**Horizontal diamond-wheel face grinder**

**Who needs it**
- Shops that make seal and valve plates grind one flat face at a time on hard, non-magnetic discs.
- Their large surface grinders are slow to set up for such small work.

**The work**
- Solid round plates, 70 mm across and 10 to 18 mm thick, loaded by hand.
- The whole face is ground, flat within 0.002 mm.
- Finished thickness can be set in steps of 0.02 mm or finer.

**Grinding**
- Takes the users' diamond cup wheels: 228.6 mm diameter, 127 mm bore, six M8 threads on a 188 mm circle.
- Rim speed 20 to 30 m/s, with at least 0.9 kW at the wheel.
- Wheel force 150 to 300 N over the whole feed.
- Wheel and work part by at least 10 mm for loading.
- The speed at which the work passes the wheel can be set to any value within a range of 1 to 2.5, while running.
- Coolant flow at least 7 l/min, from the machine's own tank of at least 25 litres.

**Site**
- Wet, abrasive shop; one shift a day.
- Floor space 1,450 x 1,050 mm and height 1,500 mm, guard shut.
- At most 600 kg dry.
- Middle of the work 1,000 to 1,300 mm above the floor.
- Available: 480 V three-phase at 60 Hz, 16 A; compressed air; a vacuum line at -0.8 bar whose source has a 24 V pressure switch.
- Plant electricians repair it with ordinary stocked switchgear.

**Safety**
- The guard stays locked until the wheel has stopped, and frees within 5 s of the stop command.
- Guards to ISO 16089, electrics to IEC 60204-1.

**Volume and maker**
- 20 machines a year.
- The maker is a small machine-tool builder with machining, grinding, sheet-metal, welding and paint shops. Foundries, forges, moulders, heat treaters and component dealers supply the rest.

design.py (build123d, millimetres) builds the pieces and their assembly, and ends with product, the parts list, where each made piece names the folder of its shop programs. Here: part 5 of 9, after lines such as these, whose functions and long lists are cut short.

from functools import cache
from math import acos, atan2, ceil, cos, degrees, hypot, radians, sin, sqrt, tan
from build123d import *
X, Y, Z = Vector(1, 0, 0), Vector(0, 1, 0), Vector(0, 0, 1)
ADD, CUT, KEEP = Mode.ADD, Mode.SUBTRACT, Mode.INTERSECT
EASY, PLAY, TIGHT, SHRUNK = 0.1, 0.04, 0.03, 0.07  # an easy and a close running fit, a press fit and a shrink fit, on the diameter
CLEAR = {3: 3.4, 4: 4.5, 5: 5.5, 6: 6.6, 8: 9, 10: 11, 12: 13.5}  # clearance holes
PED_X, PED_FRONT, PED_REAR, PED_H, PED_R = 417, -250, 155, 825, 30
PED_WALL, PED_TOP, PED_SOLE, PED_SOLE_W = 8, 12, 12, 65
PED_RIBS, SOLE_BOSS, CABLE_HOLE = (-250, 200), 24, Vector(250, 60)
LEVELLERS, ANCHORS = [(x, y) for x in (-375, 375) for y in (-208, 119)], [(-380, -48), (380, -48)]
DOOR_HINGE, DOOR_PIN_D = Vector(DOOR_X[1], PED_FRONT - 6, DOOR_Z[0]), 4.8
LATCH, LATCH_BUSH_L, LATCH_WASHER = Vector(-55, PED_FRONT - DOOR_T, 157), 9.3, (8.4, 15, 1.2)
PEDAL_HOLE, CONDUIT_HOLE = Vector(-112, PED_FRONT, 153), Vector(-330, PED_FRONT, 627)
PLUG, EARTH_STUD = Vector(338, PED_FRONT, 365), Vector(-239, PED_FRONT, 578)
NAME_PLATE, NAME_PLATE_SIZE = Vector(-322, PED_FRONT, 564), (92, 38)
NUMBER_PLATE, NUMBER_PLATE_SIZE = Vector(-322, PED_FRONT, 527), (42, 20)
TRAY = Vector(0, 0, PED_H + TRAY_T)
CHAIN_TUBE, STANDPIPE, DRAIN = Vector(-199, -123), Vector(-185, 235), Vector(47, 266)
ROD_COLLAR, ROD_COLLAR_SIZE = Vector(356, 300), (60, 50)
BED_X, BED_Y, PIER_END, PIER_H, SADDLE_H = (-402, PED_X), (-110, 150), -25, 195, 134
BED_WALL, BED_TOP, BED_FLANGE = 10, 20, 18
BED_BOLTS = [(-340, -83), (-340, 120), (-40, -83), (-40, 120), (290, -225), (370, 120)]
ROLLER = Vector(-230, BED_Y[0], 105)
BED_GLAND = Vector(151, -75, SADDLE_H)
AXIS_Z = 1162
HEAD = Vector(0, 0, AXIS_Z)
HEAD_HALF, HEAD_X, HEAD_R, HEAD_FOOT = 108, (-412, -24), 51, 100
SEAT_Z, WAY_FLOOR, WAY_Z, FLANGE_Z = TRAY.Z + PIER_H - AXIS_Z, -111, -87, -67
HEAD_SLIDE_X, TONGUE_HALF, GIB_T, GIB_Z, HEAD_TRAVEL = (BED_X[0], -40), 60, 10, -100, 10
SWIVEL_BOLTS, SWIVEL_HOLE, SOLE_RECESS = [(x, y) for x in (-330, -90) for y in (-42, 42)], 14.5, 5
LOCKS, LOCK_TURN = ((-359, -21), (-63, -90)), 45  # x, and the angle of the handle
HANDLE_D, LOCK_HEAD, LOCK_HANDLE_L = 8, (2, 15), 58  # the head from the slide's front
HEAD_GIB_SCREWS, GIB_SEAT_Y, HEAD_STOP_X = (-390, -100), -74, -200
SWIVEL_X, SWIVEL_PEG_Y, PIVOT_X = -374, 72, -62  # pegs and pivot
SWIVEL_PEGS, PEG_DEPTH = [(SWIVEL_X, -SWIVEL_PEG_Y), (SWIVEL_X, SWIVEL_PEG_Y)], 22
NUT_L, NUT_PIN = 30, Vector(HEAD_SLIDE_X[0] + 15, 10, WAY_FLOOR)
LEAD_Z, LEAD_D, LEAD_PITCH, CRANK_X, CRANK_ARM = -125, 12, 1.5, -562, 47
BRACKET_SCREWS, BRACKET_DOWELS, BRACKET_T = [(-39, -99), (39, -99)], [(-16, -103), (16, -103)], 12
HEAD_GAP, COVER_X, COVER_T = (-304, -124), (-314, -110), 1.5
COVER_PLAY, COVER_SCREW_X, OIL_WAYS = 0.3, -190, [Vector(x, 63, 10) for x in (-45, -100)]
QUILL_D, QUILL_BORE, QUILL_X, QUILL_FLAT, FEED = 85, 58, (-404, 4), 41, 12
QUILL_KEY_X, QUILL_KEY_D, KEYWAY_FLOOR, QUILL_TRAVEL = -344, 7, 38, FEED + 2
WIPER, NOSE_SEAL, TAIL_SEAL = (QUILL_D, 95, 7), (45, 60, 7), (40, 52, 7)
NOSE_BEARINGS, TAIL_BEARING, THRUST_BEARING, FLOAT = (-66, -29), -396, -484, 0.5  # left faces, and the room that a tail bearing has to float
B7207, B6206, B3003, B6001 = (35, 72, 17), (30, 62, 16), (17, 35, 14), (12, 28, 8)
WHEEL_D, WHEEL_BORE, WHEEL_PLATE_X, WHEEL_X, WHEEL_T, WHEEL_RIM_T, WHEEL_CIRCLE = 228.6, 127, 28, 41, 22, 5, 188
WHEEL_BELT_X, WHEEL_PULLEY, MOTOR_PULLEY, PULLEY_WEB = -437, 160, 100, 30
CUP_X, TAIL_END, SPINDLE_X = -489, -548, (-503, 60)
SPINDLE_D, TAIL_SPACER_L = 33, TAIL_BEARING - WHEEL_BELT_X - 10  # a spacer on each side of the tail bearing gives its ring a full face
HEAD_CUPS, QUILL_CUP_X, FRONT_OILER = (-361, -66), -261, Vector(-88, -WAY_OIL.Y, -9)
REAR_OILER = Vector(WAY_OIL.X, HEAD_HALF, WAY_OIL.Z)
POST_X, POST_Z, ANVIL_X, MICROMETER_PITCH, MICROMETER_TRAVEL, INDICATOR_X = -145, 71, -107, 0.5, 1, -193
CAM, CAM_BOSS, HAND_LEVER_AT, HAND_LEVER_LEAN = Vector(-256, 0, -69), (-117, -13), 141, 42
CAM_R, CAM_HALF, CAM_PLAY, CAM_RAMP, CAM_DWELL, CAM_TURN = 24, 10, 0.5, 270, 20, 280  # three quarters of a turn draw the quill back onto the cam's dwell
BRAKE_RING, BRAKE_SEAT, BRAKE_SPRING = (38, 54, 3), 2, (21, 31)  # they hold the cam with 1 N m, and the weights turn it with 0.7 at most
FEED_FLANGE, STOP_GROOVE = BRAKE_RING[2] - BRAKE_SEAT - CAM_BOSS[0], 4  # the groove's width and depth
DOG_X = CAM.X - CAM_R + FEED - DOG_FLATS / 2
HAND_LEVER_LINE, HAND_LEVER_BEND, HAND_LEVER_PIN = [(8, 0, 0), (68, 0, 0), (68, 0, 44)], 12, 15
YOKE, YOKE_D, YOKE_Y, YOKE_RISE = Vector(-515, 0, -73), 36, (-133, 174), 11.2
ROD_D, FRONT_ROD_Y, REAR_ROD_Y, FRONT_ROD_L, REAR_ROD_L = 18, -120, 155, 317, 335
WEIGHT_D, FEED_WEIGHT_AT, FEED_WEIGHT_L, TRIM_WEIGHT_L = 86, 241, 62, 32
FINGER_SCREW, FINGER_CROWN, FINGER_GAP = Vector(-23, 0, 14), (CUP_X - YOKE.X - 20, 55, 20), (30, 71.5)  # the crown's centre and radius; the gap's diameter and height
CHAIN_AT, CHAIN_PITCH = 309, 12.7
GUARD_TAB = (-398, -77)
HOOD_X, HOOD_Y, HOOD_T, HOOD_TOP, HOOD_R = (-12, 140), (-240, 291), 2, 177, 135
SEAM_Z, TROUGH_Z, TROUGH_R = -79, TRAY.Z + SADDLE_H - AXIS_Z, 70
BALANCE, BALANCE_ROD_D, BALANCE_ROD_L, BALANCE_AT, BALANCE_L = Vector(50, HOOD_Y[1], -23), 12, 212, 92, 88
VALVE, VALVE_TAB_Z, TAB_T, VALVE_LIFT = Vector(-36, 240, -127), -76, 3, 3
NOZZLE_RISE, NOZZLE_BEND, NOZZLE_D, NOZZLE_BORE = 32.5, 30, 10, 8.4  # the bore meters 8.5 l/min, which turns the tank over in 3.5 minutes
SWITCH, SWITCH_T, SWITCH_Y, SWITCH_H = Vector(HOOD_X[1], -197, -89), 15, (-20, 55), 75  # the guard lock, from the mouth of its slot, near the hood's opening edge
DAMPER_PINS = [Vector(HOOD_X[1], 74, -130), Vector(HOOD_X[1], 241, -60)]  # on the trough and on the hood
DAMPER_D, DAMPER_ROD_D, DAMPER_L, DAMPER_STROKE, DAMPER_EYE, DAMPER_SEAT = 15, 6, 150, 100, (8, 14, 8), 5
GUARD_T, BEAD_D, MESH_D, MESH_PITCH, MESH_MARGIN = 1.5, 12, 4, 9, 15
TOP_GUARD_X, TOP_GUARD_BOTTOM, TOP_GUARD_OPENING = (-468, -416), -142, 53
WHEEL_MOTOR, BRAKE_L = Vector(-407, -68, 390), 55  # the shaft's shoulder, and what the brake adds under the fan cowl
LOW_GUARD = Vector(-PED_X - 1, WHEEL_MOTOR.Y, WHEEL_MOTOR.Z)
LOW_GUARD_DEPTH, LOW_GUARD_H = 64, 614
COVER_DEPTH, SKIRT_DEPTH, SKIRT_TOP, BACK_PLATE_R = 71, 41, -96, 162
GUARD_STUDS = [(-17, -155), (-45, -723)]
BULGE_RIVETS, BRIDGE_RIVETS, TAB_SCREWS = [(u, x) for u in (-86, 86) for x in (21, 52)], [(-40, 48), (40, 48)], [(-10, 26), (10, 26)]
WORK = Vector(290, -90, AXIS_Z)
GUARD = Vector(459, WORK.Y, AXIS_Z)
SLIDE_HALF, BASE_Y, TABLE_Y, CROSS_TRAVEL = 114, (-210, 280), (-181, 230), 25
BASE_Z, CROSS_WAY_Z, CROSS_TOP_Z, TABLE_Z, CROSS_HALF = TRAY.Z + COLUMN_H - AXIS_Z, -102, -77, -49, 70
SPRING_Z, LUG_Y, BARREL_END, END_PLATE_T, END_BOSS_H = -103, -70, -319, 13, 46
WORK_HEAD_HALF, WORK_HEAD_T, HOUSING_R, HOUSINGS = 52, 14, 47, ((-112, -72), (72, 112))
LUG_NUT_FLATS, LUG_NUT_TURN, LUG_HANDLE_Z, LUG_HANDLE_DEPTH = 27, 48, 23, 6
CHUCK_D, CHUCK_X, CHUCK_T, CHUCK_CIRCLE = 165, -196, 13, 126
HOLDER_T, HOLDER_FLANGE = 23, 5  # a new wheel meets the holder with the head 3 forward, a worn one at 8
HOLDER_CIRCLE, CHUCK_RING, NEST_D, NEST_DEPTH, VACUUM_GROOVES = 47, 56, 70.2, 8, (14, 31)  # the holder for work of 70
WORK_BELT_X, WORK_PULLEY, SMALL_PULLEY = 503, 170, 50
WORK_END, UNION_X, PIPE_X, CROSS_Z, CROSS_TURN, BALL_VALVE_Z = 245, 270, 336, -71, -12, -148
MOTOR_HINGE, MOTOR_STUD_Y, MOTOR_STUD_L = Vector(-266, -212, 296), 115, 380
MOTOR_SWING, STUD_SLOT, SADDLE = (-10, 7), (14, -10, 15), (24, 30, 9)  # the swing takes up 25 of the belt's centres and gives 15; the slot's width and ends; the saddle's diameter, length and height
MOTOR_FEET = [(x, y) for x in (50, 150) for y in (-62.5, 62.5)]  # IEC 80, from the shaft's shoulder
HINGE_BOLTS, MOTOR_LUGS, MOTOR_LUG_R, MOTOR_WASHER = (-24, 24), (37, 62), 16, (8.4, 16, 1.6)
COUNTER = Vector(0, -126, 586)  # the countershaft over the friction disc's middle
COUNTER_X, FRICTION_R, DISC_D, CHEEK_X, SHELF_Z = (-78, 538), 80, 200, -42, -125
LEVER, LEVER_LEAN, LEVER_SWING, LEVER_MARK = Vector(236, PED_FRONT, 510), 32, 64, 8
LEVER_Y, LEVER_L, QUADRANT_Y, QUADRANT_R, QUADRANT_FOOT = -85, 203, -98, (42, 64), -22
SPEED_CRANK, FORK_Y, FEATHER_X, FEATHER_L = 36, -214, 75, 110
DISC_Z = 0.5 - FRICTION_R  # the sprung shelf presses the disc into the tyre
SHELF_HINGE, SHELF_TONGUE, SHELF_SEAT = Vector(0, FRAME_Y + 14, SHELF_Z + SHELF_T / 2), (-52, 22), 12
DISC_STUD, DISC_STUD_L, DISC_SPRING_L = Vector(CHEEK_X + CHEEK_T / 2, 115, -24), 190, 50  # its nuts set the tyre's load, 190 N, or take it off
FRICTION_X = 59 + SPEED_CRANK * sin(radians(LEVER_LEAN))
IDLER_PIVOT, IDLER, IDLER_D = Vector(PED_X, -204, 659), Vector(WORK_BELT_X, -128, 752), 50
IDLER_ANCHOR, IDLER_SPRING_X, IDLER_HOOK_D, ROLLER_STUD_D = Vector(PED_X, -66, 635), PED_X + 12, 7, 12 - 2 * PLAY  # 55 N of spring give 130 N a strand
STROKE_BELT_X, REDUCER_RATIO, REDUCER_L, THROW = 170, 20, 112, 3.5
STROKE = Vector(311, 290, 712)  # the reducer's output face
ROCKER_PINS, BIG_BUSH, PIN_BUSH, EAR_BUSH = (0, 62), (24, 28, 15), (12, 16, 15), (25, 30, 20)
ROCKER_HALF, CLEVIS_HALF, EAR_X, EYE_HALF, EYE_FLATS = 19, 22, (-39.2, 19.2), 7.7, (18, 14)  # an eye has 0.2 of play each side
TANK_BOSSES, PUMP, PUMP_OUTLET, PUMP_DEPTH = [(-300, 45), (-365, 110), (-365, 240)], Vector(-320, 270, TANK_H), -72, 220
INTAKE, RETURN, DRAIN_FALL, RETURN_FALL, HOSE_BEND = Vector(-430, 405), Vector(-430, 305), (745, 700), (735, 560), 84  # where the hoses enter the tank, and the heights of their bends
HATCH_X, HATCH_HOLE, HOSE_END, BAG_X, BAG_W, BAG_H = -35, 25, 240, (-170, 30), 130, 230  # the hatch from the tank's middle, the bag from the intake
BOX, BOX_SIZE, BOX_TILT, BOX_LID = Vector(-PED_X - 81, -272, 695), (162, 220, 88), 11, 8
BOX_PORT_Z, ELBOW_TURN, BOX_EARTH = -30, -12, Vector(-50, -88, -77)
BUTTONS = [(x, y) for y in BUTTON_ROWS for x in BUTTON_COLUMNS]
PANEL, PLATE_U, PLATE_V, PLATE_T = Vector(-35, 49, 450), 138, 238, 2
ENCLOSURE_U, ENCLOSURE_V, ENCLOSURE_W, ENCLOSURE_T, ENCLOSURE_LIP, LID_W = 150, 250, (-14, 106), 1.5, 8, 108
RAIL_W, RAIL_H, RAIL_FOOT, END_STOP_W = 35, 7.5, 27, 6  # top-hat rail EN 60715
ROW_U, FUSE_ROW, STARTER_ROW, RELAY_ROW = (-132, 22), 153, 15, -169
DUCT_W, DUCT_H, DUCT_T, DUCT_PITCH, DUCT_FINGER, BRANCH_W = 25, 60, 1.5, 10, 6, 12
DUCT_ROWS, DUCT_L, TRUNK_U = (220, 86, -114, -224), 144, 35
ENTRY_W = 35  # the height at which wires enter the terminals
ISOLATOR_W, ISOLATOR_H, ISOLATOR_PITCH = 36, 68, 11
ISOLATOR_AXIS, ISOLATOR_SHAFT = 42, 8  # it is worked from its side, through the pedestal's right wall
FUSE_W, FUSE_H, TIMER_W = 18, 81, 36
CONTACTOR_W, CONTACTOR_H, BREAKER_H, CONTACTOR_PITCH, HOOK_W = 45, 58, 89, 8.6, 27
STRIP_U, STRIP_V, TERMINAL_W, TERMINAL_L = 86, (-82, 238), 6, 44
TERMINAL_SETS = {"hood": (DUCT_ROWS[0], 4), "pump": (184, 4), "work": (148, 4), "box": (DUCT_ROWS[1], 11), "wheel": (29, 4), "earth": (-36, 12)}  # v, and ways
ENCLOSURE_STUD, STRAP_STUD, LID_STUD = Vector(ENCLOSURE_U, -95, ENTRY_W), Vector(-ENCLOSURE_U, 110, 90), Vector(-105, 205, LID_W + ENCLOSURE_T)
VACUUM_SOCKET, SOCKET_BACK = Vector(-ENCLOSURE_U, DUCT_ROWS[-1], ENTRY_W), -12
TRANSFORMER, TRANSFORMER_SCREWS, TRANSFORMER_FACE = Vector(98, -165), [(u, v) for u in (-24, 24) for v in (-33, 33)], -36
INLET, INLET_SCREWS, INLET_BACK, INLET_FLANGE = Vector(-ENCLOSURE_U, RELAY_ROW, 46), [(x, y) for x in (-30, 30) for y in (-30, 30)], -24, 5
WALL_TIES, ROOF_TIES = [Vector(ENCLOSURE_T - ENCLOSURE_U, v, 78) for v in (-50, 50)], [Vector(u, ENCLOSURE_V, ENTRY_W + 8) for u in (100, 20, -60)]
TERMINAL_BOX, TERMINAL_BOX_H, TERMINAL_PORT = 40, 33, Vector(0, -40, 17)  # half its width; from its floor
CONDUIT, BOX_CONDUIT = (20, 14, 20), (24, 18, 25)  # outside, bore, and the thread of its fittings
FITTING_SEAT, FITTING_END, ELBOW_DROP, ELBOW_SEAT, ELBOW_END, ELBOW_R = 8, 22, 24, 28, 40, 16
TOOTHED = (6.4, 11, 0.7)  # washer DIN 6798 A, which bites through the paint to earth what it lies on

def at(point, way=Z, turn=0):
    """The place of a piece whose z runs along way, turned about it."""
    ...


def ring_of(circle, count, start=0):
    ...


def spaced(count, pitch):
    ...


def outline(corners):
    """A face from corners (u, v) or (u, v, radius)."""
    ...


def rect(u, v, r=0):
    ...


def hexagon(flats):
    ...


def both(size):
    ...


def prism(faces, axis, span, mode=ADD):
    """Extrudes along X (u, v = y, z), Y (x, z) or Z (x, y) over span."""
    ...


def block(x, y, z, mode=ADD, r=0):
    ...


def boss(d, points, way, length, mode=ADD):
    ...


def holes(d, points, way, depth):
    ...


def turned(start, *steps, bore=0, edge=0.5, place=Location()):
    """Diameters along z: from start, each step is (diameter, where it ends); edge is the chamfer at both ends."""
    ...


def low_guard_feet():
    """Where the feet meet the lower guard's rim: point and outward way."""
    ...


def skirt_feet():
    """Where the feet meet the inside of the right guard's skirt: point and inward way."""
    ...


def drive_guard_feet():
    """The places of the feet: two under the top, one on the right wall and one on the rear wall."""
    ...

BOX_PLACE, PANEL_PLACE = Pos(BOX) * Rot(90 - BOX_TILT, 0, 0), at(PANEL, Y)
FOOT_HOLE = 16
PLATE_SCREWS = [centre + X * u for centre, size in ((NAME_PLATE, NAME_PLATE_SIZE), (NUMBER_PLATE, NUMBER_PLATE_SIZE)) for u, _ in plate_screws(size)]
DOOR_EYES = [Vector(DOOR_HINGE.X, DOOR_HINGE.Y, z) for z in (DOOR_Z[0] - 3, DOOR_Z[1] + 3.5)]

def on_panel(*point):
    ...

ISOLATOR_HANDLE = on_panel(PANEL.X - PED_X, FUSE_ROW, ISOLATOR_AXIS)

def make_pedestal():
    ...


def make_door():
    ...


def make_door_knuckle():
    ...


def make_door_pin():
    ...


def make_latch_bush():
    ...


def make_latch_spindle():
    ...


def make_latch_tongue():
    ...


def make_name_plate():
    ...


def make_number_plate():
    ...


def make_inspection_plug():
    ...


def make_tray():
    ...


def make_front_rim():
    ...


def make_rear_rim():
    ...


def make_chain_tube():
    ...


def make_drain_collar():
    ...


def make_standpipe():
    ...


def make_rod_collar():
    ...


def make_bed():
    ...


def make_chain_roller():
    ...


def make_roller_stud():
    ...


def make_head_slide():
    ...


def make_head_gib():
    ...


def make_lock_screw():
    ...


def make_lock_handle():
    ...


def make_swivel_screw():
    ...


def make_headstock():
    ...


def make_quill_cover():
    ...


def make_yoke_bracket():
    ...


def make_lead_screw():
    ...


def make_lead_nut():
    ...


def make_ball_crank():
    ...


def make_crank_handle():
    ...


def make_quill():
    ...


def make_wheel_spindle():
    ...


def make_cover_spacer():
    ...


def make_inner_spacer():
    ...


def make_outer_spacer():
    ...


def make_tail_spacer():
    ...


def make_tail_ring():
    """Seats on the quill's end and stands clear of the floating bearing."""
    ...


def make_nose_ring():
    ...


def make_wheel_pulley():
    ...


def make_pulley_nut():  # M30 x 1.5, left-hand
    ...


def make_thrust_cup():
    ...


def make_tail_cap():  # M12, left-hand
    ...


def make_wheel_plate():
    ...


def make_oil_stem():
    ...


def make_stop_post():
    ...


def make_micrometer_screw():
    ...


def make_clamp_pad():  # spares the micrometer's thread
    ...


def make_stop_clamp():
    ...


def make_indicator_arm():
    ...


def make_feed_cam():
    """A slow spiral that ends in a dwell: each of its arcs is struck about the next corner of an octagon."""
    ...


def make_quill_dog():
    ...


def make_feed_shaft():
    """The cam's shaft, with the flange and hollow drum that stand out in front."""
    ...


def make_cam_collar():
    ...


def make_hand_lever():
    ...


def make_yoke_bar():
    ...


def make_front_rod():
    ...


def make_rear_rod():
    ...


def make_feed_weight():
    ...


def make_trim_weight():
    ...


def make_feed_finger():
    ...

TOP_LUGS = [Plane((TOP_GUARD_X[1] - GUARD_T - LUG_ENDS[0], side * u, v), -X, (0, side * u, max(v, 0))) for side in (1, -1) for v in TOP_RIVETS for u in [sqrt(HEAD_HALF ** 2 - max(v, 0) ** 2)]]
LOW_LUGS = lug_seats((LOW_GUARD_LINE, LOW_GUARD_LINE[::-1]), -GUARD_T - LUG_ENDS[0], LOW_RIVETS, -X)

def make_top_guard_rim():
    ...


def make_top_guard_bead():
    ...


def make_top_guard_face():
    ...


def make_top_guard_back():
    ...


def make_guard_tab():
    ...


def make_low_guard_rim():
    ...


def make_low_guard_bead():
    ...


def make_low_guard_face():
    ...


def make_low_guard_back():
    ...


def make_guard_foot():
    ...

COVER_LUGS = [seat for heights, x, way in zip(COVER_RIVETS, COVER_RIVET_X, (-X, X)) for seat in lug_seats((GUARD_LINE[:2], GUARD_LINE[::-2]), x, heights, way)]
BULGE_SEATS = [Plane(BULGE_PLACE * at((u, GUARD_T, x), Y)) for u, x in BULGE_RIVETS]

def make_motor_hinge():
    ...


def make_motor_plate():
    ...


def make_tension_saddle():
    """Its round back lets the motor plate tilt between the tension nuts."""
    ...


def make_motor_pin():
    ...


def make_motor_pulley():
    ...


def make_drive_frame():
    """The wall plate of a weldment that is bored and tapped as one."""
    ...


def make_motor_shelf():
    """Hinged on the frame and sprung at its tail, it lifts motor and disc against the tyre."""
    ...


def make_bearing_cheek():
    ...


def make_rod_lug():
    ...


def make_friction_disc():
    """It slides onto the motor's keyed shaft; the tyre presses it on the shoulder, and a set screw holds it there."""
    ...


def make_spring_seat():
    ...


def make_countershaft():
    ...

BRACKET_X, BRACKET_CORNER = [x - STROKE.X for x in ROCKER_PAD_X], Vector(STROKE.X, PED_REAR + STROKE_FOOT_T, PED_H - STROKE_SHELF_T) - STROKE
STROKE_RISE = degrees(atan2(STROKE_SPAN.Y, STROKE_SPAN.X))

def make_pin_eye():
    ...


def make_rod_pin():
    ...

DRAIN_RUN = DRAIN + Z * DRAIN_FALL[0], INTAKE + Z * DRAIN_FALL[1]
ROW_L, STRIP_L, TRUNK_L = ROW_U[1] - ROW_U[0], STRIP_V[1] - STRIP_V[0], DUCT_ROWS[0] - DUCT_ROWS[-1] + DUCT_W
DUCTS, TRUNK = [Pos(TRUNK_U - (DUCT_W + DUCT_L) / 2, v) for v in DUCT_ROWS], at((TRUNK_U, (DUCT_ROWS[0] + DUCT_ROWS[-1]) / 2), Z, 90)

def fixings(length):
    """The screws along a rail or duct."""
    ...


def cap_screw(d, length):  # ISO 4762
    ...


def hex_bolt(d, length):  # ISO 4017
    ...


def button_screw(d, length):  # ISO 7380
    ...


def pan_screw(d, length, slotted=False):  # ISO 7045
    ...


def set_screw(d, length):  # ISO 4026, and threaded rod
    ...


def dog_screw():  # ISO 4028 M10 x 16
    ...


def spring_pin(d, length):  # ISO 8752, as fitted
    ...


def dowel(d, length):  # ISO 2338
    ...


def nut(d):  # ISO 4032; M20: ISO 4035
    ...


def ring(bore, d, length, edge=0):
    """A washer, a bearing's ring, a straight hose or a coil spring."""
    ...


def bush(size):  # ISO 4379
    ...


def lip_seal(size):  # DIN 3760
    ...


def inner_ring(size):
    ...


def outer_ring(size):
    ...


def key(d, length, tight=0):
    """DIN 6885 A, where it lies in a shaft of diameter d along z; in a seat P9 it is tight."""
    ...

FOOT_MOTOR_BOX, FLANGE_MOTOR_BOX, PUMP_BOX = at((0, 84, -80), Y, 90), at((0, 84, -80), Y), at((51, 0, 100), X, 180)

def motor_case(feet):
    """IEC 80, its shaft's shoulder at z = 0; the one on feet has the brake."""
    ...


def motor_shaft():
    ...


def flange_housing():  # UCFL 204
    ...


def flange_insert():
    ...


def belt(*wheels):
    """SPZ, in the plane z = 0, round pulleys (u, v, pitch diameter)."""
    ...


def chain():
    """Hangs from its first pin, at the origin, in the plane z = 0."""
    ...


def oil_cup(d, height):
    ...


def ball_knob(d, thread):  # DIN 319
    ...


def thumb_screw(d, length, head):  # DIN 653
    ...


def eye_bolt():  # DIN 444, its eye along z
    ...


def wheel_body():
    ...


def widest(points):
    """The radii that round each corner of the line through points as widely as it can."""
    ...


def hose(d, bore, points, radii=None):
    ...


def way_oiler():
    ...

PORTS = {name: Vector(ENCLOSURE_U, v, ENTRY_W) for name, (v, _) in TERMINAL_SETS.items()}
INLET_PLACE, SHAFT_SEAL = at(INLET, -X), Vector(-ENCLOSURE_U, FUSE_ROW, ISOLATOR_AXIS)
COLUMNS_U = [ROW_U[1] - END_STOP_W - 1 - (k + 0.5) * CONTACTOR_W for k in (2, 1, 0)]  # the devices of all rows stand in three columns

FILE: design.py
@cache
def rail(length):
    """EN 60715, 35 x 7.5, along x."""
    half = [(RAIL_FOOT / 2, 0), (RAIL_FOOT / 2, RAIL_H - 1), (RAIL_W / 2, RAIL_H - 1), (RAIL_W / 2, RAIL_H), (RAIL_FOOT / 2 - 1, RAIL_H), (RAIL_FOOT / 2 - 1, 1)]
    with BuildPart() as p:
        prism(outline(half + [(-v, w) for v, w in reversed(half)]), X, both(length / 2))
        holes(CLEAR[4], fixings(length), Z, 1)
    return p.part


def duct(length, above, below, wide=BRANCH_W):
    """Along x; its fingers are broken out where bundles leave it, at these x toward +y and -y."""
    fingers = spaced(int(length / DUCT_PITCH), DUCT_PITCH)
    with BuildPart() as p:
        block(both(length / 2), both(DUCT_W / 2), (0, 10))
        block(both(length / 2), both(DUCT_W / 2 - DUCT_T), (DUCT_T, 10), CUT)
        for side, branches, width in ((1, above, wide), (-1, below, BRANCH_W)):
            kept = [x for x in fingers if all(abs(x - branch) >= (width + DUCT_FINGER) / 2 for branch in branches)]
            prism([Pos(x, side * (DUCT_W - DUCT_T) / 2) * rect(both(DUCT_FINGER / 2), both(DUCT_T / 2)) for x in kept], Z, (10, DUCT_H))
        holes(CLEAR[4], fixings(length), Z, DUCT_T)
    return p.part


@cache
def row_duct():
    columns = [u - DUCTS[0].position.X for u in COLUMNS_U]
    return duct(DUCT_L, columns, columns)


def trunk_duct():
    terminals = [TRANSFORMER.Y, *(v for v, _ in TERMINAL_SETS.values())]
    return duct(TRUNK_L, *([v - TRUNK.position.Y for v in row] for row in (DUCT_ROWS, terminals)), DUCT_W)


@cache
def duct_cover(length):
    with BuildPart() as p:
        block(both(length / 2), both(DUCT_W / 2), (DUCT_H, DUCT_H + DUCT_T))
        for side in (-1, 1):
            block(both(length / 2), (side * (DUCT_W / 2 - DUCT_T - 1), side * (DUCT_W / 2 - DUCT_T)), (DUCT_H - 4, DUCT_H))
    return p.part


def housing(width, height, shoulder, nose, front):
    """A device for a rail along x, with a shoulder for the terminal screws above and below its nose."""
    half = [(height / 2, 2.5, 0), (height / 2, shoulder, 1.5), (nose / 2, shoulder, 0), (nose / 2, front, 1.5)]
    prism(outline(half + [(-v, w, r) for v, w, r in reversed(half)]), X, both(width / 2))


def rail_foot(width):
    """Takes a rail EN 60715: two catches with lead-ins reach 0.6 under its flanges, the lower one on a springy arm."""
    half = [(RAIL_W / 2 + 1, 2.5), (RAIL_W / 2 - 0.6, RAIL_H - 1.5), (RAIL_W / 2 - 0.6, RAIL_H - 1), (RAIL_W / 2, RAIL_H - 1), (RAIL_W / 2, RAIL_H)]
    prism(outline(half + [(-v, w) for v, w in reversed(half)]), X, both(width / 2), CUT)
    prism([rect((-RAIL_W / 2 - 3.2, -RAIL_W / 2 - 2), (2.5, 20)), rect((-RAIL_W / 2, 1 - RAIL_W / 2), (RAIL_H, 20))], X, both(width / 2), CUT)


def screw_terminals(count, pitch, faces, shoulder):
    """Rows of wire entries in the faces at these y, each with its screw sunk in the shoulder."""
    d = min(pitch - 2, 7)
    for y in faces:
        inward = -Y if y > 0 else Y
        holes(min(d, 5), [(x, y, ENTRY_W) for x in spaced(count, pitch)], inward, 10)
        screws = [Vector(x, y, shoulder) + inward * 6 for x in spaced(count, pitch)]
        holes(d, screws, -Z, 4)
        prism([Pos(screw.X, screw.Y) * rect(both(0.4), both(d / 2 - 0.4)) for screw in screws], Z, (shoulder - 5, shoulder), CUT)


def isolator():
    with BuildPart() as p:
        housing(ISOLATOR_W, ISOLATOR_H, 48, 45, 60)
        rail_foot(ISOLATOR_W)
        screw_terminals(3, ISOLATOR_PITCH, both(ISOLATOR_H / 2), 48)
        holes(ISOLATOR_SHAFT + EASY, Z * ISOLATOR_AXIS, -X, ISOLATOR_W)
    return p.part


def isolator_plate():
    """A 22 mm device; the wall's face is at z = 0."""
    with BuildPart() as p:
        turned(-8, (22, 0), (50, 10))
        block(both(32), both(32), (0, 4), r=5)
        holes(14.1, (0, 0, -8), Z, 18)
    return p.part


def isolator_knob():
    """With its extension shaft, which reaches to the switch's middle."""
    with BuildPart() as p:
        turned(PANEL.X - COLUMNS_U[0] - PED_X, (ISOLATOR_SHAFT, -20), (19, -8.1), (14, 10.1), (46, 15))
        prism(rect(both(22), (14, 30), 4), X, both(6))
        holes(7, (-6, 12, 22), X, 12)  # for a padlock
    return p.part


@cache
def fuse_holder(poles=3):
    """For cartridges 10 x 38, each in a carrier that tips out."""
    with BuildPart() as p:
        housing(poles * FUSE_W, FUSE_H, 48, 45, 62)
        rail_foot(poles * FUSE_W)
        screw_terminals(poles, FUSE_W, both(FUSE_H / 2), 48)
        for x in spaced(poles, FUSE_W):
            prism(outline([(-19, 62), (19, 62), (21, 70, 1), (16, 70, 1), (12, 65), (-19, 64)]), X, (x - 7, x + 7))
    return p.part

@cache
def contactor():
    with BuildPart() as p:
        housing(CONTACTOR_W, CONTACTOR_H, 50, 32, 61)
        rail_foot(CONTACTOR_W)
        screw_terminals(5, CONTACTOR_PITCH, both(CONTACTOR_H / 2), 50)
        prism(Pos(CONTACTOR_H / 2, HOOK_W) * outline([(0, -3), (-15, -3), (-15, 1), (-11, 1), (-11, 0), (0, 0)]), X, both(5), CUT)
        block(both(8), both(5), (58, 61), CUT)
        block(both(3), both(3), (58, 60.5))  # shows the armature's position
    return p.part


@cache
def motor_breaker():
    """Its link block carries the contactor below it: a hook, and three pins in the line terminals."""
    bottom = -BREAKER_H / 2
    with BuildPart() as p:
        housing(CONTACTOR_W, BREAKER_H, 50, 45, 68)
        rail_foot(CONTACTOR_W)
        boss(5, [(x, bottom, ENTRY_W) for x in spaced(5, CONTACTOR_PITCH)[:3]], -Y, 9)
        prism(Pos(bottom, HOOK_W) * outline([(0, -1.5), (-14, -1.5), (-14, -0.5), (-11.5, 0.6), (-11, 0.6), (-11, 0), (0, 0)]), X, both(4.8))
        screw_terminals(5, CONTACTOR_PITCH, [-bottom], 50)
        boss(13, (-11, 10, 68), Z, 1.5)  # the current's dial
        prism([Pos(x, -10) * rect(both(8), both(6), 1) for x in both(10)], Z, (68, 72))  # on and off
    return p.part


def timer():
    with BuildPart() as p:
        housing(TIMER_W, FUSE_H, 48, 45, 62)
        rail_foot(TIMER_W)
        screw_terminals(3, ISOLATOR_PITCH, both(FUSE_H / 2), 48)
        boss(13, Z * 62, Z, 1.5)  # the delay's dial
    return p.part


def vacuum_socket():
    """Takes a plug M12; the wall's face is at z = 0."""
    with BuildPart() as p:
        turned(SOCKET_BACK, (13, -8), (16, 0), (15, 14))
        prism(hexagon(19), Z, (0, 4))
        holes(12, Z * 14, -Z, 8)
        holes(3, [(x, 0, SOCKET_BACK) for x in both(3)], Z, 8)
    return p.part


@cache
def terminal_blocks(ways):
    width = ways * TERMINAL_W
    with BuildPart() as p:
        housing(width, TERMINAL_L, 45, 22, 48)
        rail_foot(width)
        screw_terminals(ways, TERMINAL_W, both(TERMINAL_L / 2), 45)
        prism([Pos(x, 0) * rect(both(0.15), both(TERMINAL_L)) for x in spaced(ways - 1, TERMINAL_W)], Z, (24, 48), CUT)
    return p.part


@cache
def end_stop():
    with BuildPart() as p:
        housing(END_STOP_W, TERMINAL_L, 28, 22, 35)
        rail_foot(END_STOP_W)
        holes(4, (0, 0, 35), -Z, 6)
    return p.part


def transformer():
    """EI 78; its terminals look to -x."""
    with BuildPart() as p:
        block(both(30), both(39), (0, 2), r=3)
        block(both(17), both(39), (2, 67))
        block(both(28), both(25), (16, 53), r=8)
        block((TRANSFORMER_FACE, -20), both(24), (ENTRY_W - 7, ENTRY_W + 10))
        holes(4, [(TRANSFORMER_FACE, y, ENTRY_W) for y in spaced(5, CONTACTOR_PITCH)], X, 8)
        holes(5, [(TRANSFORMER_FACE + 4, y, ENTRY_W + 10) for y in spaced(5, CONTACTOR_PITCH)], -Z, 4)
        holes(CLEAR[4], TRANSFORMER_SCREWS, Z, 2)
    return p.part


def supply_inlet():
    """IEC 60309, 16 A, three poles and earth: pins on a circle of 26.5 in a shroud of 49 bore."""
    *poles, earth = ring_of(26.5, 4, 45)
    with BuildPart() as p:
        turned(INLET_BACK, (46, 0), (60, 14), (53.5, 51), edge=1)
        block(both(37.5), both(37.5), (0, INLET_FLANGE), r=6)
        holes(49, (0, 0, 14), Z, 37)
        boss(5, [(x, y, 14) for x, y in poles], Z, 35)
        boss(7, (*earth, 14), Z, 36)
        holes(5, [(x, y, INLET_BACK) for x, y in (*poles, earth)], Z, 10)
        holes(CLEAR[5], INLET_SCREWS, Z, INLET_FLANGE)
    return p.part


# ---------------------------------------------------------------- assembly

if __name__ == "__main__":

    def on_wheel(x, way=X):
        return at(HEAD + X * x, way)

    def on_work(x, way=X):
        return at(WORK + X * x, way)

    def in_hub(place, r, z):
        """The place of a set screw whose top lies at radius r."""
        return place * at((r, 0, z), X)

    ceiling = PED_H - PED_TOP
    crank = Vector(CRANK_X, 0, AXIS_Z + LEAD_Z)
    locks = [at(HEAD + (x, GIB_SEAT_Y, GIB_Z), -Y, angle) for x, angle in LOCKS]
    post, yoke, cam = HEAD + (POST_X, 0, POST_Z), HEAD + YOKE, HEAD + CAM
    hand_lever = at(cam - Y * HAND_LEVER_AT, -Y, 90 + HAND_LEVER_LEAN)
    indicator = at(HEAD + X * INDICATOR_X, -Y)
    rod_way = Vector(cos(radians(YOKE_RISE)), 0, sin(radians(YOKE_RISE)))
    chain_pin = yoke + Y * FRONT_ROD_Y + rod_way * CHAIN_AT
    weights = at(yoke + Y * REAR_ROD_Y + rod_way * FEED_WEIGHT_AT, rod_way)
    balance = at(HEAD + BALANCE + Y * BALANCE_AT, Y)
    damper_eyes = [HEAD + pin + X * (DAMPER_SEAT + EASY + DAMPER_EYE[2] / 2) for pin in DAMPER_PINS]
    damper_way = (damper_eyes[1] - damper_eyes[0]).normalized()
    feet = [Plane(point, way, -X).location for point, way in low_guard_feet()] + [Plane(point, way, X).location for point, way in skirt_feet()]
    feet += [foot.location for foot in drive_guard_feet()]
    bed_bolts = [(x, y, ceiling) for x, y in BED_BOLTS] + [(x, y, TRAY.Z + PIER_H - BED_TOP) for x, y in SWIVEL_BOLTS]
    motor_pulley = at((WHEEL_BELT_X, WHEEL_MOTOR.Y, WHEEL_MOTOR.Z), X)
    saddles = [at((MOTOR_HINGE.X, MOTOR_STUD_Y, WHEEL_MOTOR.Z - z), way) for z, way in ((92, -Z), (80, Z))]
    flanges = [at(COUNTER + X * CHEEK_X, -X), at(COUNTER + X * PED_X, X, 90)]
    small_pulleys = [at(COUNTER + X * x, X) for x in (STROKE_BELT_X, WORK_BELT_X)]
    reducer_pulley, stroke_guard = at((STROKE_BELT_X, STROKE.Y, STROKE.Z), X), Pos(COUNTER) * Rot(STROKE_RISE, 0, 0)
    eccentric_seat = at(STROKE + X * BRACKET_X[1], X)
    hub, speed_crank = at(LEVER + Y * LEVER_Y, -Y, -LEVER_LEAN), at(LEVER + Y * 32.2, -Y, -LEVER_LEAN)
    fork = Vector(FRICTION_X, FORK_Y, COUNTER.Z)
    shelf_pins = [Plane(COUNTER + SHELF_HINGE + X * x, -Y, way).location for x, way in zip(SHELF_TONGUE, (-X, X))]
    disc_spring = at(COUNTER + (DISC_STUD.X, DISC_STUD.Y, SHELF_Z), -Z)
    anchor, hook = (Vector(IDLER_SPRING_X, point.Y, point.Z) for point in (IDLER_ANCHOR, IDLER))
    pull = (anchor - hook).normalized()
    idler_ends = anchor + pull * ROLLER_STUD_D / 2, hook - pull * IDLER_HOOK_D / 2
    lug_nut = at(WORK + (0, LUG_Y, TABLE_Z), Z, LUG_NUT_TURN)
    table_ends = [(WORK + Y * y, way) for y, way in zip(TABLE_Y, (-Y, Y))]
    lever_way = Vector(sin(radians(LEVER_LEAN)), 0, cos(radians(LEVER_LEAN)))
    end_plate = at(WORK + (0, BASE_Y[0], SPRING_Z), -Y)
    spring_ends = [WORK + (0, y, SPRING_Z) for y in (BARREL_END + 16, LUG_Y - 10)]
    work_caps = [on_work(HOUSINGS[0][0], -X), on_work(HOUSINGS[1][1])]
    port, work_seat = WORK + X * PIPE_X, CHUCK_X - HOLDER_T + NEST_DEPTH
    cross = at(port + Z * CROSS_Z, Z, CROSS_TURN)
    studs = [GUARD + (0, u, v) for u, v in GUARD_STUDS]
    lugs = [Pos(origin) * seat.location for origin, seats in ((HEAD, TOP_LUGS), (LOW_GUARD, LOW_LUGS), (GUARD, COVER_LUGS)) for seat in seats]
    bridge = COUNTER + X * (GUARD.X + COVER_DEPTH)
    rivets = [*lugs, *(Pos(GUARD) * seat.location for seat in BULGE_SEATS), *(at(bridge + (GUARD_T, y, z), X) for y, z in BRIDGE_RIVETS)]
    buttons = [BOX_PLACE * Pos(x, y) for x, y in BUTTONS]
    drain, tray_drain, switch = HEAD + DRAIN + Z * TROUGH_Z, STANDPIPE + Z * PED_H, HEAD + SWITCH
    drain_run = [drain - Z * 4, *DRAIN_RUN, INTAKE + Z * HOSE_END]
    return_run = [tray_drain - Z * 4, STANDPIPE + Z * RETURN_FALL[0], RETURN + Z * RETURN_FALL[1], RETURN + Z * HOSE_END]
    nozzle = HEAD + (HOOD_X[0] + HOOD_T, VALVE.Y, VALVE.Z)
    nozzle_pipe = Pos(nozzle) * Rot(-NOZZLE_RISE, 0, 0)
    hose_run = [HEAD + VALVE - X * 36, HEAD + VALVE - X * 96, (-310, 231, 984), (-446, 223, 890), (-478, 221, 720), PUMP + (PUMP_OUTLET, 0, 150), PUMP + (PUMP_OUTLET, 0, 18)]
    work_motor = at(COUNTER + Z * SHELF_Z, Z, -90)

    def spot(place, *point):
        return (place * Pos(*point)).position

    def heading(place, way):
        return spot(place, way) - place.position

    def panel(point, way=Z, turn=0):
        return PANEL_PLACE * at(point, way, turn)

    def straight(fitting, reach):
        """A conduit's line out of a straight fitting."""
        return [spot(fitting, Z * z) for z in (FITTING_SEAT, FITTING_END + reach)]

    def angled(fitting, reach):
        return [spot(fitting, x, 0, ELBOW_DROP) for x in (ELBOW_SEAT, ELBOW_END + reach)]

    (main_switch, fuses, lock_timer), breakers, starters, (_, *relays) = (
        [panel((u, v)) for u in COLUMNS_U] for v in (FUSE_ROW, STARTER_ROW, STARTER_ROW - (BREAKER_H + CONTACTOR_H) / 2, RELAY_ROW))
    handle, socket = at(ISOLATOR_HANDLE, X), panel(VACUUM_SOCKET, -X)
    sets = {name: panel((STRIP_U, v), Z, 90) for name, (v, _) in TERMINAL_SETS.items()}
    row_ends = ((main_switch, lock_timer, ISOLATOR_W), (breakers[0], breakers[-1], CONTACTOR_W), (*relays, CONTACTOR_W))
    end_stops = [place * Pos(x, 0) for *places, width in row_ends for place, x in zip(places, both((width + END_STOP_W) / 2))]
    end_stops += [sets[name] * Pos(x, 0) for name, (_, ways) in TERMINAL_SETS.items() for x in both((ways * TERMINAL_W + END_STOP_W) / 2)]
    inlet, inside_wall = PANEL_PLACE * INLET_PLACE, at(Z * -ENCLOSURE_T, -Z)
    ports = {name: at(on_panel(point), -X, 170 * (name in ("pump", "work"))) for name, point in PORTS.items()}
    bond_studs = [panel(ENCLOSURE_STUD, X), panel(LID_STUD), panel(STRAP_STUD, -X)]
    tie_mounts = [panel(point, X) for point in WALL_TIES] + [panel(point, Y) for point in ROOF_TIES]
    earth_seats = [at(EARTH_STUD + Y * PED_WALL, Y), *(stud * inside_wall for stud in bond_studs)]
    earth_nuts = [place * Pos(0, 0, TOOTHED[2]) for place in earth_seats]
    motor_boxes = {"wheel": at(WHEEL_MOTOR, -X) * FOOT_MOTOR_BOX, "work": work_motor * FLANGE_MOTOR_BOX, "pump": at(PUMP) * PUMP_BOX}
    motor_ports = {name: box * at(TERMINAL_PORT, -Y) for name, box in motor_boxes.items()}
    elbow = BOX_PLACE * at((0, -BOX_SIZE[1] / 2, BOX_PORT_Z), -Y, -ELBOW_TURN)
    hood_glands = [ports["hood"], at(TRAY + BED_GLAND, Z, 90)]
    conduit_lines = {
        "wheel": [*straight(ports["wheel"], 20), *straight(motor_ports["wheel"], 70)[::-1]],
        "work": [*angled(ports["work"], 58), (-209, 246, 410), (-209, 150, 165), *straight(motor_ports["work"], 160)[::-1]],
        "pump": [*angled(ports["pump"], 30), *straight(motor_ports["pump"], 180)[::-1]],
        "box": [*angled(elbow, 45), CONDUIT_HOLE - Y * 56, CONDUIT_HOLE + Y * 40, *straight(ports["box"], 115)[::-1]],
    }
    conduit_bends = {name: [3 * CONDUIT[0]] * (len(line) - 2) for name, line in conduit_lines.items()}
    conduit_bends["box"] = widest(conduit_lines["box"][:4]) + [3 * BOX_CONDUIT[0]] * 2

    def conduit(name, size=CONDUIT):
        return hose(*size[:2], conduit_lines[name], conduit_bends[name])

    assembly = Compound(children=[
        Location() * make_pedestal(),  # Pedestal-1
        *[at((x, y, 50)) * hex_bolt(16, 50) for x, y in LEVELLERS],  # Levelling screw
        *[at((x, y, SOLE_BOSS)) * nut(16) for x, y in LEVELLERS],  # Levelling nut
        at(LATCH, -Y) * make_door(),  # Door-1
        at(DOOR_HINGE) * make_door_knuckle(),  # Door knuckle-1
        *[at(eye) * eye_bolt() for eye in DOOR_EYES],  # Door eye
        at(DOOR_EYES[1] + Z * 3) * make_door_pin(),  # Door pin-1
        at(LATCH, -Y) * make_latch_bush(),  # Latch bush-1
        at(LATCH, -Y) * make_latch_spindle(),  # Latch spindle-1
        at(LATCH + Y * LATCH_BUSH_L, Y) * ring(*LATCH_WASHER),  # Latch spring washer-1
        at(LATCH + Y * 13.5, -Y) * make_latch_tongue(),  # Latch tongue-1
        at(LATCH + Y * 13.5, Y) * nut(6),  # Plain nut-1
        at(LATCH - Y * 25, -Y) * ball_knob(24, 6),  # Latch knob-1
        at(NAME_PLATE, -Y) * make_name_plate(),  # Name plate-1
        at(NUMBER_PLATE, -Y) * make_number_plate(),  # Number plate-1
        *[at(point - Y, -Y) * button_screw(3, 6) for point in PLATE_SCREWS],  # Plate screw
        at(PLUG, -Y, -45) * make_inspection_plug(),  # Inspection plug-1
        at(EARTH_STUD, -Y) * button_screw(6, 25),  # Earth stud-1
        *[stud * button_screw(6, 25) for stud in bond_studs],  # Earth stud
        *[place * ring(*TOOTHED) for place in earth_seats],  # Toothed washer
        *[place * nut(6) for place in earth_nuts],  # Plain nut
        *[place * Pos(0, 0, 6.2) * nut(6) for place in earth_nuts],  # Plain nut
        at(TRAY) * make_tray(),  # Tray-1
        at(TRAY) * make_front_rim(),  # Front rim-1
        at(TRAY) * make_rear_rim(),  # Rear rim-1
        at(TRAY + CHAIN_TUBE) * make_chain_tube(),  # Chain tube-1
        at(TRAY + STANDPIPE) * make_standpipe(),  # Standpipe-1
        at(TRAY + DRAIN) * make_drain_collar(),  # Drain collar-1
        at(TRAY + ROD_COLLAR) * make_rod_collar(),  # Rod collar-1
        at(TRAY) * make_bed(),  # Bed-1
        *[at(point, -Z) * ring(13, 24, 2.5) for point in bed_bolts],  # Bed washer
        *[at(point, -Z) * Pos(0, 0, 2.5) * hex_bolt(12, 40) for point in bed_bolts],  # Bed bolt
        at(TRAY + ROLLER - Y * 1.2, -Y) * make_chain_roller(),  # Chain roller-1
        at(TRAY + ROLLER - Y, -Y) * make_roller_stud(),  # Roller stud-1
        at(HEAD) * make_head_slide(),  # Head slide-1
        *[at(HEAD + (x, y, SEAT_Z - PEG_DEPTH)) * dowel(12, 40) for x, y in (*SWIVEL_PEGS, (PIVOT_X, 0))],  # Swivel peg
        *[at(HEAD + (SWIVEL_X, side * (SWIVEL_PEG_Y + 6), LEAD_Z), Y * side) * make_swivel_screw() for side in (-1, 1)],  # Swivel screw
        at(HEAD) * make_head_gib(),  # Head gib-1
        *[at(HEAD + (x, GIB_SEAT_Y - 20, GIB_Z), -Y) * set_screw(6, 20) for x in HEAD_GIB_SCREWS],  # Gib screw
        *[at(HEAD + (x, GIB_SEAT_Y - 30, GIB_Z), -Y) * set_screw(6, 10) for x in HEAD_GIB_SCREWS],  # Set screw
        *[lock * make_lock_screw() for lock in locks],  # Lock screw
        *[in_hub(lock, 0, HEAD_HALF + GIB_SEAT_Y + sum(LOCK_HEAD) / 2) * make_lock_handle() for lock in locks],  # Lock handle
        at(HEAD + (HEAD_STOP_X, HEAD_HALF, GIB_Z), Y) * set_screw(8, 45),  # Head stop screw-1
        at(HEAD + (HEAD_SLIDE_X[0], 0, LEAD_Z), X) * make_lead_nut(),  # Lead nut-1
        at(HEAD + NUT_PIN - Z * 5, -Z) * spring_pin(3, 18),  # Cross pin-1
        at(HEAD) * make_headstock(),  # Headstock-1
        on_wheel(HEAD_X[1] - WIPER[2]) * lip_seal(WIPER),  # Quill wiper-1
        at(HEAD) * make_quill_cover(),  # Quill cover-1
        at(HEAD + (COVER_SCREW_X, 0, QUILL_FLAT)) * make_cover_spacer(),  # Cover spacer-1
        at(HEAD + (COVER_SCREW_X, 0, HEAD_R + COVER_PLAY + COVER_T)) * pan_screw(5, 20),  # Cover screw-1
        *[at(HEAD + point, Y) * set_screw(8, 20) for point in OIL_WAYS],  # Large set screw
        *[at(HEAD + (x, 0, HEAD_R - 1)) * oil_cup(24, 35) for x in HEAD_CUPS],  # Head oil cup
        *[at(HEAD + point, way) * way_oiler() for point, way in ((FRONT_OILER, Z), (REAR_OILER, Y))],  # Way oiler
        at(HEAD + (QUILL_KEY_X, KEYWAY_FLOOR + 16.5, 0), Y) * dog_screw(),  # Quill key screw-1
        at(yoke) * make_yoke_bracket(),  # Yoke bracket-1
        *[at(HEAD + (HEAD_X[0] - BRACKET_T, y, z), -X) * cap_screw(8, 30) for y, z in BRACKET_SCREWS],  # Bracket screw
        *[at(HEAD + (HEAD_X[0] - 8, y, z), X) * dowel(6, 20) for y, z in BRACKET_DOWELS],  # Bracket dowel
        at(crank, X) * make_lead_screw(),  # Lead screw-1
        at(crank, Y) * make_ball_crank(),  # Ball crank-1
        at(crank - (8.5, CRANK_ARM, 0), -X) * make_crank_handle(),  # Crank handle-1
        at(crank - Z * 9) * spring_pin(3, 18),  # Cross pin-2
        on_wheel(0) * make_quill(),  # Quill-1
        on_wheel(0) * make_wheel_spindle(),  # Wheel spindle-1
        *[on_wheel(x) * inner_ring(B7207) for x in NOSE_BEARINGS],  # Spindle bearing inner
        *[on_wheel(x) * outer_ring(B7207) for x in NOSE_BEARINGS],  # Spindle bearing outer
        on_wheel(NOSE_BEARINGS[0] + B7207[2]) * make_inner_spacer(),  # Inner spacer-1
        on_wheel(NOSE_BEARINGS[0] + B7207[2]) * make_outer_spacer(),  # Outer spacer-1
        on_wheel(NOSE_BEARINGS[0], -X) * ring(35, 52, 9, 0.5),  # Spindle locknut-1
        on_wheel(NOSE_BEARINGS[1] + B7207[2]) * make_nose_ring(),  # Nose ring-1
        on_wheel(NOSE_BEARINGS[1] + B7207[2] + 2) * lip_seal(NOSE_SEAL),  # Spindle seal-1
        on_wheel(TAIL_BEARING) * inner_ring(B6206),  # Tail bearing inner-1
        on_wheel(TAIL_BEARING) * outer_ring(B6206),  # Tail bearing outer-1
        on_wheel(TAIL_BEARING + B6206[2]) * ring(52, 61, 3),  # Tail wave spring-1
        on_wheel(TAIL_BEARING, -X) * make_tail_ring(),  # Tail ring-1
        on_wheel(QUILL_X[0] - 4 + TAIL_SEAL[2], -X) * lip_seal(TAIL_SEAL),  # Tail seal-1
        *[on_wheel(x) * make_tail_spacer() for x in (TAIL_BEARING - TAIL_SPACER_L, TAIL_BEARING + B6206[2])],  # Tail spacer
        on_wheel(WHEEL_BELT_X + 2) * key(30, 16),  # Wheel pulley key-1
        on_wheel(WHEEL_BELT_X, -X) * make_wheel_pulley(),  # Wheel pulley-1
        on_wheel(WHEEL_BELT_X - 10, -X) * make_pulley_nut(),  # Pulley nut-1
        on_wheel(THRUST_BEARING) * inner_ring(B3003),  # Thrust bearing inner-1
        on_wheel(THRUST_BEARING) * outer_ring(B3003),  # Thrust bearing outer-1
        on_wheel(CUP_X) * make_thrust_cup(),  # Thrust cup-1
        on_wheel(THRUST_BEARING, -X) * make_tail_cap(),  # Tail cap-1
        on_wheel(0) * make_wheel_plate(),  # Wheel plate-1
        on_wheel(WHEEL_X) * wheel_body(),  # Wheel body-1
        on_wheel(WHEEL_X + WHEEL_T) * ring(178, 224, WHEEL_RIM_T),  # Wheel rim-1

        *[at(HEAD + (WHEEL_PLATE_X + 7, y, z), -X) * cap_screw(8, 20) for y, z in ring_of(WHEEL_CIRCLE, 6)],  # Wheel screw
        on_wheel(WHEEL_X + 5) * ring(21, 37, 3),  # Wheel washer-1
        on_wheel(WHEEL_X + 8) * nut(20),  # Wheel nut-1
        at(HEAD + (QUILL_CUP_X, 0, QUILL_FLAT)) * make_oil_stem(),  # Oil stem-1
        at(HEAD + (QUILL_CUP_X, 0, QUILL_FLAT + 18)) * oil_cup(24, 35),  # Head oil cup-3
        at(post) * make_stop_post(),  # Stop post-1
        at(HEAD + (ANVIL_X, 0, POST_Z), -X) * make_micrometer_screw(),  # Micrometer screw-1
        at(post + Z * 4) * make_clamp_pad(),  # Clamp pad-1
        at(post + Z * 4, Z, -90) * make_stop_clamp(),  # Stop clamp-1
        at(post + (0, 6, 27), -Y) * spring_pin(4, 28),  # Stop clamp pin-1
        indicator * make_indicator_arm(),  # Indicator arm-1
        in_hub(indicator, 12, 96) * thumb_screw(6, 40, 16),  # Indicator screw-1
        indicator * Pos(0, 0, 105) * thumb_screw(4, 6, 12),  # Indicator lock-1
        at(HEAD + X * DOG_X, -Z, 90) * make_quill_dog(),  # Quill dog-1
        at(cam, -Y) * make_feed_cam(),  # Feed cam-1
        at(cam, -Y) * make_feed_shaft(),  # Feed shaft-1
        at(cam + Y, -Y) * key(14, 16),  # Cam key-1
        at(cam + Y * CAM_HALF, Y) * make_cam_collar(),  # Cam collar-1
        at(cam - Y * FEED_FLANGE, Y) * ring(*BRAKE_RING),  # Brake ring-1
        at(cam + Y * CAM_BOSS[1], Y) * ring(*BRAKE_SPRING, -CAM_BOSS[1] - CAM_HALF),  # Brake spring-1
        at(cam + (0, 52, 17)) * set_screw(6, 10),  # Set screw-3
        hand_lever * make_hand_lever(),  # Hand lever-1
        hand_lever * Pos(HAND_LEVER_PIN, 0, -8) * spring_pin(3, 18),  # Cross pin-3
        hand_lever * Pos(68, 0, 44) * ball_knob(27, 8),  # Hand lever ball-1
        at(yoke, -Y, YOKE_RISE) * make_yoke_bar(),  # Yoke bar-1
        at(yoke + Y * FRONT_ROD_Y, rod_way) * make_front_rod(),  # Front rod-1
        at(yoke + Y * REAR_ROD_Y, rod_way) * make_rear_rod(),  # Rear rod-1
        weights * make_feed_weight(),  # Feed weight-1
        weights * Pos(0, 0, FEED_WEIGHT_L) * make_trim_weight(),  # Trim weight-1
        *[weights * at((0, -ROD_D / 2 - 20, z), -Y) * set_screw(8, 20) for z in (FEED_WEIGHT_L / 2, FEED_WEIGHT_L + TRIM_WEIGHT_L / 2)],  # Large set screw
        at(yoke) * make_feed_finger(),  # Feed finger-1
        at(yoke + FINGER_SCREW) * cap_screw(6, 25),  # Cap screw-1
        at(chain_pin - Y * 9, Y) * spring_pin(3, 18),  # Cross pin-4
        hand_lever * Pos(HAND_LEVER_PIN, 0, 0.5 - STOP_GROOVE - CAM_BOSS[0] - HAND_LEVER_AT) * spring_pin(3, 18),  # Cross pin-5
        at(chain_pin, -Y) * chain(),  # Chain-1
        at(HEAD) * make_top_guard_rim(),  # Top guard rim-1
        at(HEAD) * make_top_guard_bead(),  # Top guard bead-1
        on_wheel(TOP_GUARD_X[0]) * make_top_guard_face(),  # Top guard face-1
        on_wheel(TOP_GUARD_X[1] - GUARD_T) * make_top_guard_back(),  # Top guard back-1
        *[at(HEAD + (GUARD_TAB[0], y, GUARD_TAB[1]), -Y) * make_guard_tab() for y in (-HEAD_HALF, HEAD_HALF + 2)],  # Guard tab
        *[at(HEAD + (GUARD_TAB[0], side * (HEAD_HALF + 2), GUARD_TAB[1]), Y * side) * pan_screw(5, 12) for side in (-1, 1)],  # Guard screw
        at(LOW_GUARD) * make_low_guard_rim(),  # Low guard rim-1
        at(LOW_GUARD) * make_low_guard_bead(),  # Low guard bead-1
        at(LOW_GUARD - X * LOW_GUARD_DEPTH, X) * make_low_guard_face(),  # Low guard face-1
        at(LOW_GUARD - X * GUARD_T, X) * make_low_guard_back(),  # Low guard back-1
        *[foot * make_guard_foot() for foot in feet],  # Guard foot
        *[foot * Pos(FOOT_HOLE, 0, 2) * hex_bolt(6, 12) for foot in feet],  # Casing bolt
        at(MOTOR_HINGE) * make_motor_hinge(),  # Motor hinge-1
        *[at((MOTOR_HINGE.X + x, PED_FRONT, MOTOR_HINGE.Z), -Y) * hex_bolt(8, 20) for x in HINGE_BOLTS],  # Mounting bolt
        at(MOTOR_HINGE, X) * make_motor_pin(),  # Motor pin-1
        at(MOTOR_HINGE) * make_motor_plate(),  # Motor plate-1
        at((MOTOR_HINGE.X, MOTOR_STUD_Y, MOTOR_STUD_L + 2)) * set_screw(12, MOTOR_STUD_L),  # Tension stud-1
        *[place * make_tension_saddle() for place in saddles],  # Tension saddle
        *[place * nut(12) for place in (at((MOTOR_HINGE.X, MOTOR_STUD_Y, SOLE_BOSS)), *(saddle * Pos(0, 0, SADDLE[2]) for saddle in saddles))],  # Tension nut
        at(WHEEL_MOTOR, -X) * motor_case(feet=True),  # Wheel motor case-1
        at(WHEEL_MOTOR, -X) * motor_shaft(),  # Wheel motor shaft-1
        *[at(WHEEL_MOTOR + (x, y, -70)) * ring(*MOTOR_WASHER) for x, y in MOTOR_FEET],  # Motor washer
        *[at(WHEEL_MOTOR + (x, y, MOTOR_WASHER[2] - 70)) * hex_bolt(8, 20) for x, y in MOTOR_FEET],  # Mounting bolt
        motor_pulley * make_motor_pulley(),  # Motor pulley-1
        in_hub(motor_pulley, 19.5, 20) * set_screw(6, 10),  # Set screw-4
        at((WHEEL_BELT_X, 0, 0), X) * belt((0, AXIS_Z, WHEEL_PULLEY), (WHEEL_MOTOR.Y, WHEEL_MOTOR.Z, MOTOR_PULLEY)),  # Wheel belt-1
        at(COUNTER) * make_drive_frame(),  # Drive frame-1
        at(COUNTER) * make_motor_shelf(),  # Motor shelf-1
        *[pin * Pos(0, 0, EYE_HALF) * make_pin_eye() for pin in shelf_pins],  # Pin eye
        *[pin * Pos(0, 0, EYE_HALF - PIN_BUSH[2] / 2) * bush(PIN_BUSH) for pin in shelf_pins],  # Pin bush
        *[pin * make_rod_pin() for pin in shelf_pins],  # Rod pin
        at(COUNTER) * make_bearing_cheek(),  # Bearing cheek-1
        at(COUNTER) * make_rod_lug(),  # Rod lug-1
        work_motor * motor_case(feet=False),  # Work motor case-1
        at(COUNTER + Z * SHELF_Z) * motor_shaft(),  # Work motor shaft-1
        *[at(COUNTER + (x, y, SHELF_Z + SHELF_SEAT)) * cap_screw(6, 20) for x, y in ring_of(100, 4, 45)],  # Flange screw
        at(COUNTER + DISC_STUD + Z * 14) * set_screw(6, DISC_STUD_L),  # Disc stud-1
        disc_spring * Pos(0, 0, DISC_SPRING_L) * make_spring_seat(),  # Spring seat-1
        disc_spring * ring(11, 15, DISC_SPRING_L),  # Disc spring-1
        *[disc_spring * Pos(0, 0, DISC_SPRING_L + z) * nut(6) for z in (3, 8.2)],  # Plain nut
        at(COUNTER + Z * DISC_Z) * make_friction_disc(),  # Friction disc-1
        at(COUNTER, X) * make_countershaft(),  # Countershaft-1
        *[flange * flange_housing() for flange in flanges],  # Flange housing
        *[flange * flange_insert() for flange in flanges],  # Flange insert
